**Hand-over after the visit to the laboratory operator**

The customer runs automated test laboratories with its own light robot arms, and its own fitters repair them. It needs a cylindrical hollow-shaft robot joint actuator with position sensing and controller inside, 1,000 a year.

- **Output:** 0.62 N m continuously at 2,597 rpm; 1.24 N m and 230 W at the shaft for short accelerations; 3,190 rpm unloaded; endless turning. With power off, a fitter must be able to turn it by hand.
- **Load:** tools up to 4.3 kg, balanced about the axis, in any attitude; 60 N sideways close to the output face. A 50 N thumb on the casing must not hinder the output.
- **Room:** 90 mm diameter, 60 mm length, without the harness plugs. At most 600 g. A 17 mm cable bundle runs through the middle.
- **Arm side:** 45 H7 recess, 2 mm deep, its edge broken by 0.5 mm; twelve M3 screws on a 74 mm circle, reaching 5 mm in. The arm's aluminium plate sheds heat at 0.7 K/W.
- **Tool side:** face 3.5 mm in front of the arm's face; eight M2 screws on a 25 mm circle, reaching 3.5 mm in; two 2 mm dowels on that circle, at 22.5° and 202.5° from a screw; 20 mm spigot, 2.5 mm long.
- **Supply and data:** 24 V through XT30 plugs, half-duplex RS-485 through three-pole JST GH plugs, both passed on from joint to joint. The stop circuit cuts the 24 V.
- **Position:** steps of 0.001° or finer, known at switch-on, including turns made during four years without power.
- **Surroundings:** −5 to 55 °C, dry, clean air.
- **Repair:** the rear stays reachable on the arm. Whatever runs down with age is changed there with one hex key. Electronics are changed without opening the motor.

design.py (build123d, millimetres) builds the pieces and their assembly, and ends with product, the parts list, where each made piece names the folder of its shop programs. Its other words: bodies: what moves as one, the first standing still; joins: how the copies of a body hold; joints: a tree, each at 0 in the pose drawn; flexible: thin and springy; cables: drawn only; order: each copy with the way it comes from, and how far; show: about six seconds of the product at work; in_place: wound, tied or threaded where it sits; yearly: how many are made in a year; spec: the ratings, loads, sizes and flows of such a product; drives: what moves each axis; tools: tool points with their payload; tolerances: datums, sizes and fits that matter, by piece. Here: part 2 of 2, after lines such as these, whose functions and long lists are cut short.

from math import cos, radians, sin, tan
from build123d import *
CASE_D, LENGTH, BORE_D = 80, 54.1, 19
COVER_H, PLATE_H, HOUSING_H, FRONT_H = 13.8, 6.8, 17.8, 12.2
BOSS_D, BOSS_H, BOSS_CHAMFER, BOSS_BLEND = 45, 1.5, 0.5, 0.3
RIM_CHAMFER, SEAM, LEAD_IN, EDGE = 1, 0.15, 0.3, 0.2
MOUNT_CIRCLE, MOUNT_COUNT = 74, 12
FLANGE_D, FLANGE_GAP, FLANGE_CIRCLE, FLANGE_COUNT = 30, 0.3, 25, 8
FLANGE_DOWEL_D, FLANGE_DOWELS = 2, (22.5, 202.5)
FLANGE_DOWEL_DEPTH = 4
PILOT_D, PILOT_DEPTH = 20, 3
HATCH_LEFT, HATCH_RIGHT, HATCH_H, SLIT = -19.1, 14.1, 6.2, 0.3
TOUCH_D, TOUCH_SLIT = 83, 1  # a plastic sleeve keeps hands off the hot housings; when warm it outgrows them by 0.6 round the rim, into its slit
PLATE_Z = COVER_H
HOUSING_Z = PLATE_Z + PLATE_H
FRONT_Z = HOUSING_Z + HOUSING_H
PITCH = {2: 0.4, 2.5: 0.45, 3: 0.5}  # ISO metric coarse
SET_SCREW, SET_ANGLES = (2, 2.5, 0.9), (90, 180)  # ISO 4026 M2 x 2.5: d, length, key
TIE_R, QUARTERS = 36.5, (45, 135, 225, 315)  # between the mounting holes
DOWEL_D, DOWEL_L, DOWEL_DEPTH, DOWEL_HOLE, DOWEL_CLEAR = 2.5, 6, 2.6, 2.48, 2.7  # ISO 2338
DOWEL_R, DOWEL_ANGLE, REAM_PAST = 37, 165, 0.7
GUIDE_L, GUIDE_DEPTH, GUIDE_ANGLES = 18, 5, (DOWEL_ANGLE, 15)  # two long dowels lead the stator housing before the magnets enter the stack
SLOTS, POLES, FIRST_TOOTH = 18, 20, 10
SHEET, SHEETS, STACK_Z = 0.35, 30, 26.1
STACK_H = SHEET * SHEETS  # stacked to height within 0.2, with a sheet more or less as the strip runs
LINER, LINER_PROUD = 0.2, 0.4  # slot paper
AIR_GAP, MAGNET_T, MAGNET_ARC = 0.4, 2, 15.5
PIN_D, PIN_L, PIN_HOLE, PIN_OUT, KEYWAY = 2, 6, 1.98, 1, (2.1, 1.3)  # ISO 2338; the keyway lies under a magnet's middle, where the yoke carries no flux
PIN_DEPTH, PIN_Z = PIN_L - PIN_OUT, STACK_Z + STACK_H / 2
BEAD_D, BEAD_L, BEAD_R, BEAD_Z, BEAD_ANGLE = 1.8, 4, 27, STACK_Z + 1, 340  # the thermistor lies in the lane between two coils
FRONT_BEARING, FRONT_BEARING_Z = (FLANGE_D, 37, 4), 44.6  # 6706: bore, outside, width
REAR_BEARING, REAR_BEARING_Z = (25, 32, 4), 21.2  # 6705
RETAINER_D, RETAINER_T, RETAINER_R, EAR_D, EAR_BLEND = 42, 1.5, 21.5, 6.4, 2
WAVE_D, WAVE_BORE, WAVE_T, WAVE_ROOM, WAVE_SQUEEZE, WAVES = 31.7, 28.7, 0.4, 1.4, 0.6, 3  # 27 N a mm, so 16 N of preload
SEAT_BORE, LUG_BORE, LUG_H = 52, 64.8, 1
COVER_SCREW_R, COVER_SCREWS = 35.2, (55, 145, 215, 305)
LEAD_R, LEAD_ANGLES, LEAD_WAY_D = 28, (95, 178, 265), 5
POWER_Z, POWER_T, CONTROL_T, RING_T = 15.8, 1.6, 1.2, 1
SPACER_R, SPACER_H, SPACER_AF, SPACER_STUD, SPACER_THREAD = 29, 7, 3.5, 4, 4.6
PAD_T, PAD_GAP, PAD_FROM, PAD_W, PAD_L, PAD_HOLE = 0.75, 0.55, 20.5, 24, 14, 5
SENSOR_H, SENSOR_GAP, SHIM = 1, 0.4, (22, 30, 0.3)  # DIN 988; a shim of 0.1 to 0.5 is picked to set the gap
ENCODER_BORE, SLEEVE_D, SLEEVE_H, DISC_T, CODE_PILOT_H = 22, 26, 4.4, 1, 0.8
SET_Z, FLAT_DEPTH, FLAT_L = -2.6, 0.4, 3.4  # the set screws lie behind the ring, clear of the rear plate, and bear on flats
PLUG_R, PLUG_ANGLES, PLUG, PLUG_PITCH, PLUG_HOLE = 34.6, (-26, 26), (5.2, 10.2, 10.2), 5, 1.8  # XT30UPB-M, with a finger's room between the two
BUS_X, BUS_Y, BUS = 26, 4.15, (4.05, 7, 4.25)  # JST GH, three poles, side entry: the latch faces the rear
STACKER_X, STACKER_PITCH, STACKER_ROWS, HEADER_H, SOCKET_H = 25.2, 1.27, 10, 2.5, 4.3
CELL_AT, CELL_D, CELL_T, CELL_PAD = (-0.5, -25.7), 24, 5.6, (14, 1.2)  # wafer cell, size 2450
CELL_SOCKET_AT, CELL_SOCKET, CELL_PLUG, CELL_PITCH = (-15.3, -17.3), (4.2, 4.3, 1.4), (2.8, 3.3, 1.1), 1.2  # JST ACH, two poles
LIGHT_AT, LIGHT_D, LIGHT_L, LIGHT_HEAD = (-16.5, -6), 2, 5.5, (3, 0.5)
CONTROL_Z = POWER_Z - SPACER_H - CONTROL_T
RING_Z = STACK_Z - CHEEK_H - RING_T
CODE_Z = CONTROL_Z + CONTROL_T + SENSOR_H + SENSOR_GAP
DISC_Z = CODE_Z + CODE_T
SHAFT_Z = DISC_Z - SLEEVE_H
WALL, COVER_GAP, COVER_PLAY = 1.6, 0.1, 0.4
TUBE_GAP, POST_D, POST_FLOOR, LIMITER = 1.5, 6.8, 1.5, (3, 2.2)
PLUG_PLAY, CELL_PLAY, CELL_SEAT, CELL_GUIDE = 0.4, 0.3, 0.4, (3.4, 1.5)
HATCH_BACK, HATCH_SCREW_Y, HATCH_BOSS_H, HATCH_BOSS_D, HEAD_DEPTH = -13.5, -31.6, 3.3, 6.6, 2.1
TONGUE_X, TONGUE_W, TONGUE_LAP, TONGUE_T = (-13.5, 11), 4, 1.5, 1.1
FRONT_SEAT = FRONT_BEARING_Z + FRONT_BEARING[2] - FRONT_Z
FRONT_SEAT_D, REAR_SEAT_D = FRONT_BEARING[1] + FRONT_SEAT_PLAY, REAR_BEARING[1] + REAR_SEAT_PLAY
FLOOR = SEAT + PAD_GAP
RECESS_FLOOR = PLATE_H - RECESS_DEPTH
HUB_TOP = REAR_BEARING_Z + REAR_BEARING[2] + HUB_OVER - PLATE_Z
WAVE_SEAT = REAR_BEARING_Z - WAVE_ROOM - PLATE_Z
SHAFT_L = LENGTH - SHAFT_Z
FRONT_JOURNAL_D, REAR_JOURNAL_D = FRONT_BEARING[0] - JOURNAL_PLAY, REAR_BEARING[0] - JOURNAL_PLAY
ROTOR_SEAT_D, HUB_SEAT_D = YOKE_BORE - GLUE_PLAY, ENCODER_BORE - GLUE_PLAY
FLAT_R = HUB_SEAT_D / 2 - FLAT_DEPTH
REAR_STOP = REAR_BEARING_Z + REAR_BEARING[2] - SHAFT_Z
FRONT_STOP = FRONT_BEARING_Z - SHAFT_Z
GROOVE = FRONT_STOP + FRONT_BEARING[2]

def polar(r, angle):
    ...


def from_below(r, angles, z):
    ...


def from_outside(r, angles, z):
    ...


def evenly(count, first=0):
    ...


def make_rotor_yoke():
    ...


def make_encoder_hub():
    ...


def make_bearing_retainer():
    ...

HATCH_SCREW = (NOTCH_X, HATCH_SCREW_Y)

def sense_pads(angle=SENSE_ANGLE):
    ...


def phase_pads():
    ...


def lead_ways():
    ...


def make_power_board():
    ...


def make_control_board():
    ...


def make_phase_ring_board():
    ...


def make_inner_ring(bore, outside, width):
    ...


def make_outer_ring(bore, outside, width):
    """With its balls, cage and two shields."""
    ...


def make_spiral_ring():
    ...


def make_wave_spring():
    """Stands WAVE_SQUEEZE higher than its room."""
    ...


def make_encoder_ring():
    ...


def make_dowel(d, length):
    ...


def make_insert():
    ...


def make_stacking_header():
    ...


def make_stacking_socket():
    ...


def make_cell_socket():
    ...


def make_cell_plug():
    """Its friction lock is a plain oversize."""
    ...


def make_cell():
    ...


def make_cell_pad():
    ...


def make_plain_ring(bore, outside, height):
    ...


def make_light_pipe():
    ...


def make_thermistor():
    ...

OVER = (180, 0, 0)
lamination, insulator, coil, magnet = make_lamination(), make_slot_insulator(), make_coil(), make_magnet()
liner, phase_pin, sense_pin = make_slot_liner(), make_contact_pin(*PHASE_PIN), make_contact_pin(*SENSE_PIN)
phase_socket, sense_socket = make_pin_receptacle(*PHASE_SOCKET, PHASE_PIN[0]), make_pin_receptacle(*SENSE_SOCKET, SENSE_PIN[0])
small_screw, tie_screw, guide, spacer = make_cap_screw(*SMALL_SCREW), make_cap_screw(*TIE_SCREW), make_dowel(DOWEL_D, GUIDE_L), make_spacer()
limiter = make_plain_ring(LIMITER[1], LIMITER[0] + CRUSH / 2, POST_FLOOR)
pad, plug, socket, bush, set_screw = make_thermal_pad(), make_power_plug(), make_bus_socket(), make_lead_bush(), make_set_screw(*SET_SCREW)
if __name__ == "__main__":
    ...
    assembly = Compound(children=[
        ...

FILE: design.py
        Location((0, 0, STACK_Z), (180, 0, -FIRST_TOOTH)) * insulator,  # Slot insulator-2
        *[Location((0, 0, STACK_Z - LINER_PROUD), a) * liner for a in evenly(SLOTS, FIRST_TOOTH)],  # Slot liner
        *[Location((0, 0, STACK_Z + STACK_H / 2), a) * coil for a in evenly(SLOTS, FIRST_TOOTH)],  # Stator coil
        Location((0, 0, RING_Z + RING_T), OVER) * make_phase_ring_board(),  # Phase ring board-1
        *[Location((*at, RING_Z + RING_T)) * phase_pin for at in phase_pads()],  # Phase pin
        *[Location((*at, RING_Z + RING_T)) * sense_pin for at in sense_pads()],  # Thermistor pin
        Location((*polar(BEAD_R, BEAD_ANGLE), BEAD_Z), BEAD_ANGLE) * make_thermistor(),  # Winding thermistor-1
        Location((0, 0, STACK_Z)) * make_rotor_yoke(),  # Rotor yoke-1
        *[Location((0, 0, STACK_Z), a) * magnet for a in evenly(POLES, -MAGNET_ARC / 2)],  # Rotor magnet
        Location((ROTOR_SEAT_D / 2 - PIN_DEPTH, 0, PIN_Z), (0, 90, 0)) * make_dowel(PIN_D, PIN_L),  # Rotor pin-1
        Location((0, 0, FRONT_BEARING_Z)) * make_inner_ring(*FRONT_BEARING),  # Front bearing inner ring-1
        Location((0, 0, FRONT_BEARING_Z)) * make_outer_ring(*FRONT_BEARING),  # Front bearing outer ring-1
        Location((0, 0, REAR_BEARING_Z)) * make_inner_ring(*REAR_BEARING),  # Rear bearing inner ring-1
        Location((0, 0, REAR_BEARING_Z)) * make_outer_ring(*REAR_BEARING),  # Rear bearing outer ring-1
        Location((0, 0, SHAFT_Z + GROOVE)) * make_spiral_ring(),  # Retaining ring-1
        Location((0, 0, FRONT_BEARING_Z - RETAINER_T)) * make_bearing_retainer(),  # Bearing retainer-1
        *[place * small_screw for place in from_below(RETAINER_R, QUARTERS, FRONT_BEARING_Z - RETAINER_T)],  # Retainer screw, thread lock
        Location((0, 0, PLATE_Z + WAVE_SEAT - WAVE_SQUEEZE / 2)) * make_wave_spring(),  # Wave spring-1
        *[place * guide for place in from_below(DOWEL_R, GUIDE_ANGLES, FRONT_Z + GUIDE_DEPTH)],  # Guide dowel
        Location((*polar(DOWEL_R, DOWEL_ANGLE), HOUSING_Z - DOWEL_DEPTH)) * make_dowel(DOWEL_D, DOWEL_L),  # Dowel-1
        *[place * tie_screw for place in from_below(TIE_R, QUARTERS, PLATE_Z + FLOOR)],  # Housing screw, thread lock
        *[Location((*at, PLATE_Z + RECESS_FLOOR)) * bush for at in lead_ways()],  # Lead bush
        *[Location((*polar(LEAD_R, a), PLATE_Z + FLOOR - PAD_T), a) * pad for a in LEAD_ANGLES],  # Thermal pad
        Location((0, 0, POWER_Z + POWER_T), OVER) * make_power_board(),  # Power board-1
        *[Location((*polar(PLUG_R, a), POWER_Z), (180, 0, turn - a)) * plug for a, turn in zip(PLUG_ANGLES, (0, 180))],  # Power plug
        *[Location((*at, POWER_Z + POWER_T)) * phase_socket for at in phase_pads()],  # Phase socket
        *[Location((*at, POWER_Z + POWER_T)) * sense_socket for at in sense_pads()],  # Thermistor socket
        Location((STACKER_X, 0, POWER_Z), OVER) * make_stacking_header(),  # Stacking header-1
        *[place * spacer for place in from_below(SPACER_R, QUARTERS, POWER_Z)],  # Board spacer
        Location((0, 0, DISC_Z + DISC_T)) * make_plain_ring(*SHIM),  # Encoder shim-1
        Location((0, 0, DISC_Z)) * make_encoder_hub(),  # Encoder hub-1
        Location((0, 0, CODE_Z)) * make_encoder_ring(),  # Encoder ring-1
        *[place * set_screw for place in from_outside(FLAT_R + SET_SCREW[1], SET_ANGLES, DISC_Z + SET_Z)],  # Encoder set screw, thread lock
        Location((0, 0, CONTROL_Z + CONTROL_T), OVER) * make_control_board(),  # Control board-1
        Location((STACKER_X, 0, CONTROL_Z + CONTROL_T)) * make_stacking_socket(),  # Stacking socket-1
        *[Location((BUS_X, y, CONTROL_Z), OVER) * socket for y in (-BUS_Y, BUS_Y)],  # Bus socket
        Location((*CELL_SOCKET_AT, CONTROL_Z), OVER) * make_cell_socket(),  # Cell socket-1
        Location((*CELL_SOCKET_AT, CONTROL_Z - CELL_SOCKET[2])) * make_cell_plug(),  # Cell plug-1
        Location((*CELL_AT, WALL - CELL_SEAT)) * make_cell(),  # Backup cell-1
        Location((*CELL_AT, CONTROL_Z), OVER) * make_cell_pad(),  # Cell pad-1
        *[place * small_screw for place in from_below(SPACER_R, QUARTERS, CONTROL_Z)],  # Board screw, thread lock
        *[place * limiter for place in from_below(COVER_SCREW_R, COVER_SCREWS, PLATE_Z - LUG_H)],  # Cover sleeve
        *[place * small_screw for place in from_below(COVER_SCREW_R, COVER_SCREWS, PLATE_Z - LUG_H - POST_FLOOR)],  # Cover screw
        Location((*HATCH_SCREW, HATCH_BOSS_H), OVER) * make_insert(),  # Hatch insert-1
        Location((*HATCH_SCREW, HEAD_DEPTH), OVER) * small_screw,  # Hatch screw-1
        Location((*LIGHT_AT, LIGHT_HEAD[1] + COVER_GAP)) * make_light_pipe(),  # Light pipe-1
    ])


def copies(name, count):
    return [f"{name}-{k + 1}" for k in range(count)]


def put(what, way, travel):
    return {"put": [what] if isinstance(what, str) else what, "from": way, "travel": travel}


def cell_lead(side):
    """From the plug, with slack, to the tab at the rim of the cell's face: 1 is plus, toward the board. Points and directions."""
    x, z, bend = CELL_SOCKET_AT[0] + side * CELL_PITCH / 2, CONTROL_Z - CELL_SOCKET[2] - LEAD_IN, 2
    tab_z, turn_y = WALL - CELL_SEAT + CELL_T / 2 + side * (CELL_T / 2 - CELL_SEAT - LEAD_IN), CELL_AT[1] + bend
    tab_y = turn_y - side * bend
    tab_x = CELL_AT[0] - ((CELL_D / 2) ** 2 - (tab_y - CELL_AT[1]) ** 2) ** 0.5
    loop = [((x, turn_y - bend, (z + tab_z) / 2), (0, 0, -1)), ((x, turn_y, tab_z), (0, 1, 0))] if side < 0 else []
    return [((x, CELL_SOCKET_AT[1], z), (0, -1, 0)), ((x, turn_y, z), (0, -1, 0)), *loop, ((tab_x, tab_y, tab_z), (1, 0, 0))]


FRONT, REAR = [0, 0, 1], [0, 0, -1]
LAMINATIONS, COILS, MAGNETS = copies("Stator lamination", SHEETS), copies("Stator coil", SLOTS), copies("Rotor magnet", POLES)
LINERS, MOTOR_PINS, MOTOR_SOCKETS = copies("Slot liner", SLOTS), copies("Phase pin", 3) + copies("Thermistor pin", 2), copies("Phase socket", 3) + copies("Thermistor socket", 2)
SET_SCREWS = copies("Encoder set screw, thread lock", len(SET_ANGLES))
ANODISED, BLACK_PLASTIC = "#242426 anodised aluminium", "#242426 plastic"
SMALL = {"bought": "ISO4762 M2x5", "finish": "blackened steel"}

product = {
    "name": "Hollow-shaft direct-drive robot joint servo, 83 mm, 24 V, 230 W",
    "yearly": 1000,
    "pieces": {
        "Front housing": {"folder": "front_housing", "material": "aluminium 6061-T6", "finish": ANODISED},
        "Stator housing": {"folder": "stator_housing", "material": "aluminium 6061-T6", "finish": ANODISED},
        "Rear plate": {"folder": "rear_plate", "material": "aluminium 6061-T6", "finish": ANODISED},
        "Rear cover": {"folder": "rear_cover", "material": "PC V0", "finish": BLACK_PLASTIC},
        "Hatch": {"folder": "hatch", "material": "PC V0", "finish": BLACK_PLASTIC},
        "Hollow shaft": {"folder": "hollow_shaft", "material": "aluminium 7075-T6", "finish": "#8e8e90 nickel"},
        "Touch sleeve": {"folder": "touch_sleeve", "material": "PC", "finish": BLACK_PLASTIC},
        "Stator lamination": {"folder": "stator_lamination", "material": "electrical steel M270-35A", "finish": "steel"},
        "Slot insulator": {"folder": "slot_insulator", "material": "PA6-GF30 V0", "finish": "#e8e2d0 plastic"},
        "Rotor yoke": {"folder": "rotor_yoke", "material": "mild steel S235", "finish": "zinc steel"},
        "Encoder hub": {"folder": "encoder_hub", "material": "free-cutting steel 11SMnPb30", "finish": "zinc steel"},
        "Bearing retainer": {"folder": "bearing_retainer", "material": "spring steel", "finish": "blackened steel"},
        "Thermal pad": {"folder": "thermal_pad", "material": "silicone", "finish": "#7fa6c9 rubber"},  # soft, ceramic-filled gap sheet
        "Phase ring board": {"folder": "phase_ring_board", "material": "FR4", "finish": "green plastic"},
        "Power board": {"folder": "power_board", "material": "FR4", "finish": "green plastic"},
        "Control board": {"folder": "control_board", "material": "FR4", "finish": "green plastic"},
        # only the wire is bought: each coil is wound on its tooth, and drawn as one solid
        "Stator coil": {"bought": "enamelled copper wire 2 x 0.67, class F, 13 turns of the 24 V 230 W brushless motor's winding", "material": "copper", "finish": "copper", "grams": 3.1},
        # bought as strip, which the inserting machine cuts and folds
        "Slot liner": {"bought": "aramid slot paper 0.2 x 11.3, class H", "material": "aramid paper", "finish": "#efe6c8 plastic", "grams": 0.06},
        "Phase pin": {"bought": "PCB connector pin 1.5 x 9.4 with collar, gold plated, 20 A", "material": "brass C360", "finish": "gold", "grams": 0.15},
        "Thermistor pin": {"bought": "PCB connector pin 0.8 x 8.2 with collar, gold plated", "material": "brass C360", "finish": "gold", "grams": 0.04},
        "Phase socket": {"bought": "PCB connector receptacle for a 1.5 pin, open bottom, gold plated, 20 A", "material": "brass C360", "finish": "gold", "grams": 0.12},
        "Thermistor socket": {"bought": "PCB connector receptacle for a 0.8 pin, open bottom, gold plated", "material": "brass C360", "finish": "gold", "grams": 0.04},
        "Rotor magnet": {"bought": "NdFeB arc magnet N42SH 41.2 x 37.2 x 10.5, nickel plated", "material": "neodymium", "finish": "nickel", "grams": 0.83},
        "Winding thermistor": {"bought": "NTC bead thermistor 10k with insulated leads", "finish": "black plastic", "grams": 0.02},
        "Front bearing inner ring": {"bought": "ball bearing 6706ZZ C4 30x37x4", "material": "bearing steel 100Cr6", "finish": "steel", "grams": 3},
        "Front bearing outer ring": {"bought": "ball bearing 6706ZZ C4 30x37x4", "material": "bearing steel 100Cr6", "finish": "steel", "grams": 5},
        "Rear bearing inner ring": {"bought": "ball bearing 6705ZZ C4 25x32x4", "material": "bearing steel 100Cr6", "finish": "steel", "grams": 2.6},
        "Rear bearing outer ring": {"bought": "ball bearing 6705ZZ C4 25x32x4", "material": "bearing steel 100Cr6", "finish": "steel", "grams": 4.4},
        "Retaining ring": {"bought": "spiral retaining ring for a 30 shaft, groove 29 x 0.75", "material": "spring steel", "finish": "blackened steel", "flexible": True, "grams": 1},
        "Wave spring": {"bought": "wave spring washer 31.7 x 28.7 x 0.4, three waves, 2.0 high", "material": "spring steel", "finish": "blackened steel", "flexible": True, "grams": 0.45},
        "Encoder ring": {"bought": "magnetic encoder ring 45 x 29 x 1, nonius tracks of 32 and 31 pole pairs, 19 bit absolute", "finish": "#4a3f38 plastic", "grams": 3.3},
        "Encoder shim": {"bought": "shim ring DIN 988 22 x 30 x 0.3", "material": "steel DC01", "finish": "steel", "grams": 0.8},
        "Guide dowel": {"bought": "ISO2338 2.5x18"},
        "Dowel": {"bought": "ISO2338 2.5x6"},
        "Rotor pin": {"bought": "ISO2338 2x6"},
        "Encoder set screw, thread lock": {"bought": "ISO4026 M2x2.5", "finish": "blackened steel"},
        "Housing screw, thread lock": {"bought": "ISO4762 M2.5x25", "finish": "blackened steel"},
        "Retainer screw, thread lock": SMALL,
        "Board screw, thread lock": SMALL,
        "Cover screw": SMALL,  # this and the next have a nylon patch, as thread lock would crack the cover
        "Hatch screw": SMALL,
        "Cover sleeve": {"bought": "knurled brass compression limiter 3 x 2.2 x 1.5", "material": "brass C360", "finish": "brass", "grams": 0.04},
        "Hatch insert": {"bought": "INSERT M2x3"},
        "Board spacer": {"bought": "hexagon spacer M2 x 7, male-female", "material": "brass C360", "finish": "brass", "grams": 0.6,
                         "threads": [{"male": True, "d": 2, "pitch": PITCH[2], "from": [0, 0, 0], "to": [0, 0, -SPACER_STUD]},
                                     {"male": False, "d": 2, "pitch": PITCH[2], "from": [0, 0, SPACER_H], "to": [0, 0, SPACER_H - SPACER_THREAD]}]},
        "Power plug": {"bought": "XT30UPB-M power connector, 15 A, 30 A peak", "finish": "#e6b800 plastic", "grams": 1},
        "Bus socket": {"bought": "JST GH connector SM03B-GHS-TB, RS-485", "finish": "#eee8d8 plastic", "grams": 0.2},
        "Stacking header": {"bought": "pin header connector 2 x 10, 1.27 pitch, surface mount", "finish": "black plastic", "grams": 0.4},
        "Stacking socket": {"bought": "socket connector 2 x 10, 1.27 pitch, surface mount", "finish": "black plastic", "grams": 0.4},
        "Cell socket": {"bought": "JST ACH connector BM02B-ACHSS", "material": "PBT-GF30", "finish": "#eee8d8 plastic", "grams": 0.04},
        "Cell plug": {"bought": "JST ACH connector ACHR-02V-S, crimped on the cell's leads", "material": "PBT-GF30", "finish": "#eee8d8 plastic", "grams": 0.02},
        "Backup cell": {"bought": "lithium thionyl chloride wafer cell TLH-2450, 3.6 V 0.5 Ah, for 125 C, sleeved, with leads", "finish": "stainless steel", "grams": 9},
        "Cell pad": {"bought": "self-adhesive silicone foam disc 14 x 1.2", "material": "foam", "finish": "grey rubber", "grams": 0.05},
        "Lead bush": {"bought": "nylon insulating bush 5 x 4 x 2, with flange and crush ribs", "material": "PA6", "finish": "#eee8d8 plastic", "grams": 0.03},
        "Light pipe": {"bought": "press-fit light pipe 2 x 5, with head and crush ribs", "material": "PC", "finish": "clear", "grams": 0.03},
    },
    "bodies": {
        "case": [],
        "output": ["Hollow shaft-1", "Rotor yoke-1", *MAGNETS, "Front bearing inner ring-1", "Rear bearing inner ring-1", "Retaining ring-1",
                   "Rotor pin-1", "Encoder shim-1", "Encoder hub-1", "Encoder ring-1", *SET_SCREWS],
    },
    "joins": [
        *[[a, b, "glue"] for a, b in zip(LAMINATIONS, LAMINATIONS[1:])],  # bonding varnish
        *[[sheet, "Stator housing-1", "glue"] for sheet in LAMINATIONS],  # filled epoxy, cured at 100 C, so that the housing presses on it at any working heat
        ["Slot insulator-1", LAMINATIONS[-1], "glue"], ["Slot insulator-2", LAMINATIONS[0], "glue"],  # impregnating varnish, drawn in under vacuum
        *[[name, LAMINATIONS[SHEETS // 2], "glue"] for name in LINERS],
        *[[name, f"Slot insulator-{k}", "tie"] for name in COILS for k in (1, 2)],
        *[[name, "Phase ring board-1", "solder"] for name in COILS + MOTOR_PINS],
        ["Winding thermistor-1", COILS[(BEAD_ANGLE - FIRST_TOOTH) * SLOTS // 360], "glue"],
        *[[name, "Rotor yoke-1", "glue"] for name in MAGNETS],
        ["Rotor pin-1", "Hollow shaft-1", "press"],
        ["Rotor yoke-1", "Hollow shaft-1", "glue"],  # retaining compound; the pin in the keyway clocks it, and bears the peak torque alone
        ["Front bearing inner ring-1", "Hollow shaft-1", "glue"], ["Rear bearing inner ring-1", "Hollow shaft-1", "glue"],  # retaining compound
        ["Retaining ring-1", "Hollow shaft-1", "snap"],  # it is wound into its groove
        ["Encoder ring-1", "Encoder hub-1", "glue"],
        *[[name, "Front housing-1", "press"] for name in copies("Guide dowel", 2)], ["Dowel-1", "Rear plate-1", "press"],
        *[[name, "Rear plate-1", "press"] for name in copies("Lead bush", 4)],
        *[[name, "Rear plate-1", "glue"] for name in copies("Thermal pad", 3)],  # the sheet is self-adhesive on one side
        *[[name, "Power board-1", "solder"] for name in ("Power plug-1", "Power plug-2", "Stacking header-1", *MOTOR_SOCKETS)],
        *[[name, "Control board-1", "solder"] for name in ("Bus socket-1", "Bus socket-2", "Stacking socket-1", "Cell socket-1")],
        ["Cell plug-1", "Cell socket-1", "press"], ["Cell pad-1", "Control board-1", "glue"],
        *[[name, "Rear cover-1", "press"] for name in ("Hatch insert-1", *copies("Cover sleeve", 4))],  # knurled, and melted in
        ["Light pipe-1", "Rear cover-1", "press"],
        ["Touch sleeve-1", "Stator housing-1", "glue"],  # neutral silicone, which gives as the plastic outgrows the metal
    ],
    "joints": [{"name": "output", "type": "hinge", "on": "case", "moves": "output", "at": [0, 0, FRONT_BEARING_Z + FRONT_BEARING[2] / 2], "axis": [0, 0, 1]}],
    "drives": [{"joint": "output", "by": ["Stator coil-1", "Rotor magnet-1"], "rated": 0.62, "peak": 1.24, "speed": 2597 * 6, "brake": False}],
    "tools": [{"on": "Hollow shaft-1", "at": [FLANGE_CIRCLE / 2, 0, LENGTH], "payload_kg": 4.3}],
    # Rails
    #   24 V, about 10 A: from a supply outside, fused at 15 A, in at one XT30 plug; through a 15 A fuse on the board to the three half bridges.
    #     The second plug passes the rail on, to 15 A for a whole chain: servos that work at their full rating together have a feed each.
    #     The supply takes the braking energy, in a battery or a 28 V shunt regulator. Above 30 V the low transistors short the phases, and the winding takes it.
    #   12 V, 0.15 A: step-down converter on the power board; gate drivers, and the control board through the stacking connector.
    #   3.3 V, 5 mA: regulator on the power board; shunt amplifiers.
    #   5 V, 0.2 A: step-down converter on the control board; encoder and its memory. 3.3 V, 0.12 A from it: processor, memory, RS-485, status light, both thermistors.
    #   3.6 V, 10 uA: backup cell, by two leads and a keyed plug, through 100 ohm to the turn counter, which changes over and watches the cell itself.
    # Motor, 12.6 A amplitude (25 A peak): three half bridges at 40 kHz on the power board, plugged on three pins of the ring board, which joins 18 coils in a star.
    #   0.62 N m is continuous up to 55 C on an aluminium mount of 0.7 K/W (a plate of 250 x 250 x 6); on less, the thermistors turn the current down.
    # Winding thermistor: two leads to the ring board, two pins to the power board, on to the processor through the stacking connector.
    # Case thermistor: a chip on the power board over a thermal pad, read the same way. At 80 C the controller lowers the current, then the speed.
    # Encoder and turn counter: on the control board under the encoder ring, no cable. No brake, fan or stop button: a stop cuts the 24 V outside.
    "cables": [
        *[{"d": 0.4, "finish": "white rubber", "through": [["case", [*at, BEAD_Z - BEAD_D / 2], REAR], ["case", [*at, RING_Z], REAR]]} for at in sense_pads(BEAD_ANGLE)],
        *[{"d": 0.6, "finish": f"{colour} rubber", "through": [["case", [*at], [*way]] for at, way in cell_lead(side)]} for side, colour in ((1, "red"), (-1, "black"))],
    ],
    "tolerances": {
        "Front housing": {"features": [
            {"at": [BOSS_D / 2, 0, FRONT_H + BOSS_H / 2], "size": "h7", "position": 0.03},
            {"at": [FRONT_SEAT_D / 2, 0, FRONT_SEAT - FRONT_BEARING[2] / 2], "size": "JS6", "position": 0.02}]},
        "Rear plate": {"features": [{"at": [REAR_SEAT_D / 2, 0, HUB_TOP - REAR_BEARING[2] / 2], "size": "JS6", "position": 0.02}]},
        "Hollow shaft": {"features": [
            {"at": [PILOT_D / 2, 0, SHAFT_L - PILOT_DEPTH / 2], "size": "H7", "position": 0.03},
            *[{"at": [*polar(FLANGE_CIRCLE / 2, a), SHAFT_L - FLANGE_DOWEL_DEPTH / 2], "size": "H7", "position": 0.05} for a in FLANGE_DOWELS],
            {"at": [FRONT_JOURNAL_D / 2, 0, FRONT_STOP + FRONT_BEARING[2] / 2], "size": "js6"},
            {"at": [REAR_JOURNAL_D / 2, 0, REAR_STOP - REAR_BEARING[2] / 2], "size": "js6"}]},
    },
    "order": [
        put("Front housing-1", FRONT, 20),
        put(copies("Guide dowel", 2), REAR, 10),
        {"group": "spindle", "steps": [
            put("Hollow shaft-1", FRONT, 50),
            put("Rotor pin-1", [1, 0, 0], 8),
            put(["Front bearing inner ring-1", "Front bearing outer ring-1"], FRONT, 15),
            put("Retaining ring-1", FRONT, 10)]},
        put("@spindle", REAR, 25),
        put("Bearing retainer-1", REAR, 40),
        put(copies("Retainer screw, thread lock", 4), REAR, 15),
        {"group": "rotor", "steps": [put("Rotor yoke-1", REAR, 15), put(MAGNETS, REAR, 15)]},  # north and south in turn, spaced by a jig
        put("@rotor", REAR, 35),
        put(["Rear bearing inner ring-1", "Rear bearing outer ring-1"], REAR, 20),
        {"group": "wound stator", "steps": [
            *[put(sheet, FRONT, 5) for sheet in LAMINATIONS],
            put(LINERS, FRONT, 15),
            put("Slot insulator-1", FRONT, 10),
            put("Slot insulator-2", REAR, 10),
            *[{"put": [name], "in_place": "wound"} for name in COILS],
            put("Winding thermistor-1", REAR, 8),
            put("Phase ring board-1", REAR, 5),  # a comb holds the tails upright
            put(MOTOR_PINS, REAR, 5)]},  # soldered in a jig that seats on the stack and its key
        {"group": "stator", "steps": [put("Stator housing-1", FRONT, 20), put("@wound stator", FRONT, 25)]},
        put("@stator", REAR, 35),
        {"group": "end plate", "steps": [put("Rear plate-1", REAR, 15), put(["Dowel-1", *copies("Lead bush", 4)], FRONT, 10), put("Wave spring-1", FRONT, 10)]},
        put("@end plate", REAR, 20),
        put(copies("Housing screw, thread lock", 4), REAR, 35),
        put("Touch sleeve-1", REAR, 50),
        put(copies("Thermal pad", 3), REAR, 12),
        {"group": "power stage", "steps": [put("Power board-1", REAR, 5), put(["Power plug-1", "Power plug-2", "Stacking header-1"], REAR, 10), put(MOTOR_SOCKETS, FRONT, 8)]},
        put("@power stage", REAR, 15),  # it plugs on the motor's five pins
        put(copies("Board spacer", 4), REAR, 15),  # with thread lock
        put("Encoder shim-1", REAR, 12),  # picked by the depth from the spacers' ends to the shaft's shoulder
        {"group": "encoder", "steps": [put("Encoder hub-1", REAR, 5), put("Encoder ring-1", REAR, 5)]},
        put("@encoder", REAR, 12),
        *[put(name, [*polar(1, angle), 0], 4) for name, angle in zip(SET_SCREWS, SET_ANGLES)],
        {"group": "controller", "steps": [put("Control board-1", REAR, 5), put("Stacking socket-1", FRONT, 8),
                                          put(["Bus socket-1", "Bus socket-2", "Cell socket-1", "Cell pad-1"], REAR, 8)]},
        put("@controller", REAR, 12),
        put(copies("Board screw, thread lock", 4), REAR, 12),
        {"group": "cover", "steps": [put("Rear cover-1", REAR, 15), put(["Hatch insert-1", "Light pipe-1"], REAR, 10), put(copies("Cover sleeve", 4), FRONT, 5)]},
        put("@cover", REAR, 20),
        put(copies("Cover screw", 4), REAR, 20),
        put(["Backup cell-1", "Cell plug-1"], REAR, 10),
        {"put": ["Hatch-1"], "path": [[0, -TONGUE_LAP - SLIT, 0], [0, 0, -10]]},
        put("Hatch screw-1", REAR, 10),
    ],
    "show": [{"move": {"output": 90}, "seconds": 1}, {"move": {"output": -90}, "seconds": 1.2},
             {"move": {"output": 720}, "seconds": 2.3, "steady": True}, {"move": {"output": 0}, "seconds": 1.5}],
    "spec": {"size": [TOUCH_D, TOUCH_D, LENGTH], "grams": 546, "volts": 24, "watts": 230, "celsius": [-5, 55], "ambient": 55, "rpm": 3190,
             "mates": [["Front housing-1", f"PCD {MOUNT_CIRCLE}"], ["Hollow shaft-1", f"PCD {FLANGE_CIRCLE}"]],
             "loads": [{"joint": "output", "newton_metres": 1.24}, {"on": "Hollow shaft-1", "newtons": 60, "way": [1, 0, 0], "at": [-FLANGE_D / 2, 0, LENGTH - 1]}]},
}
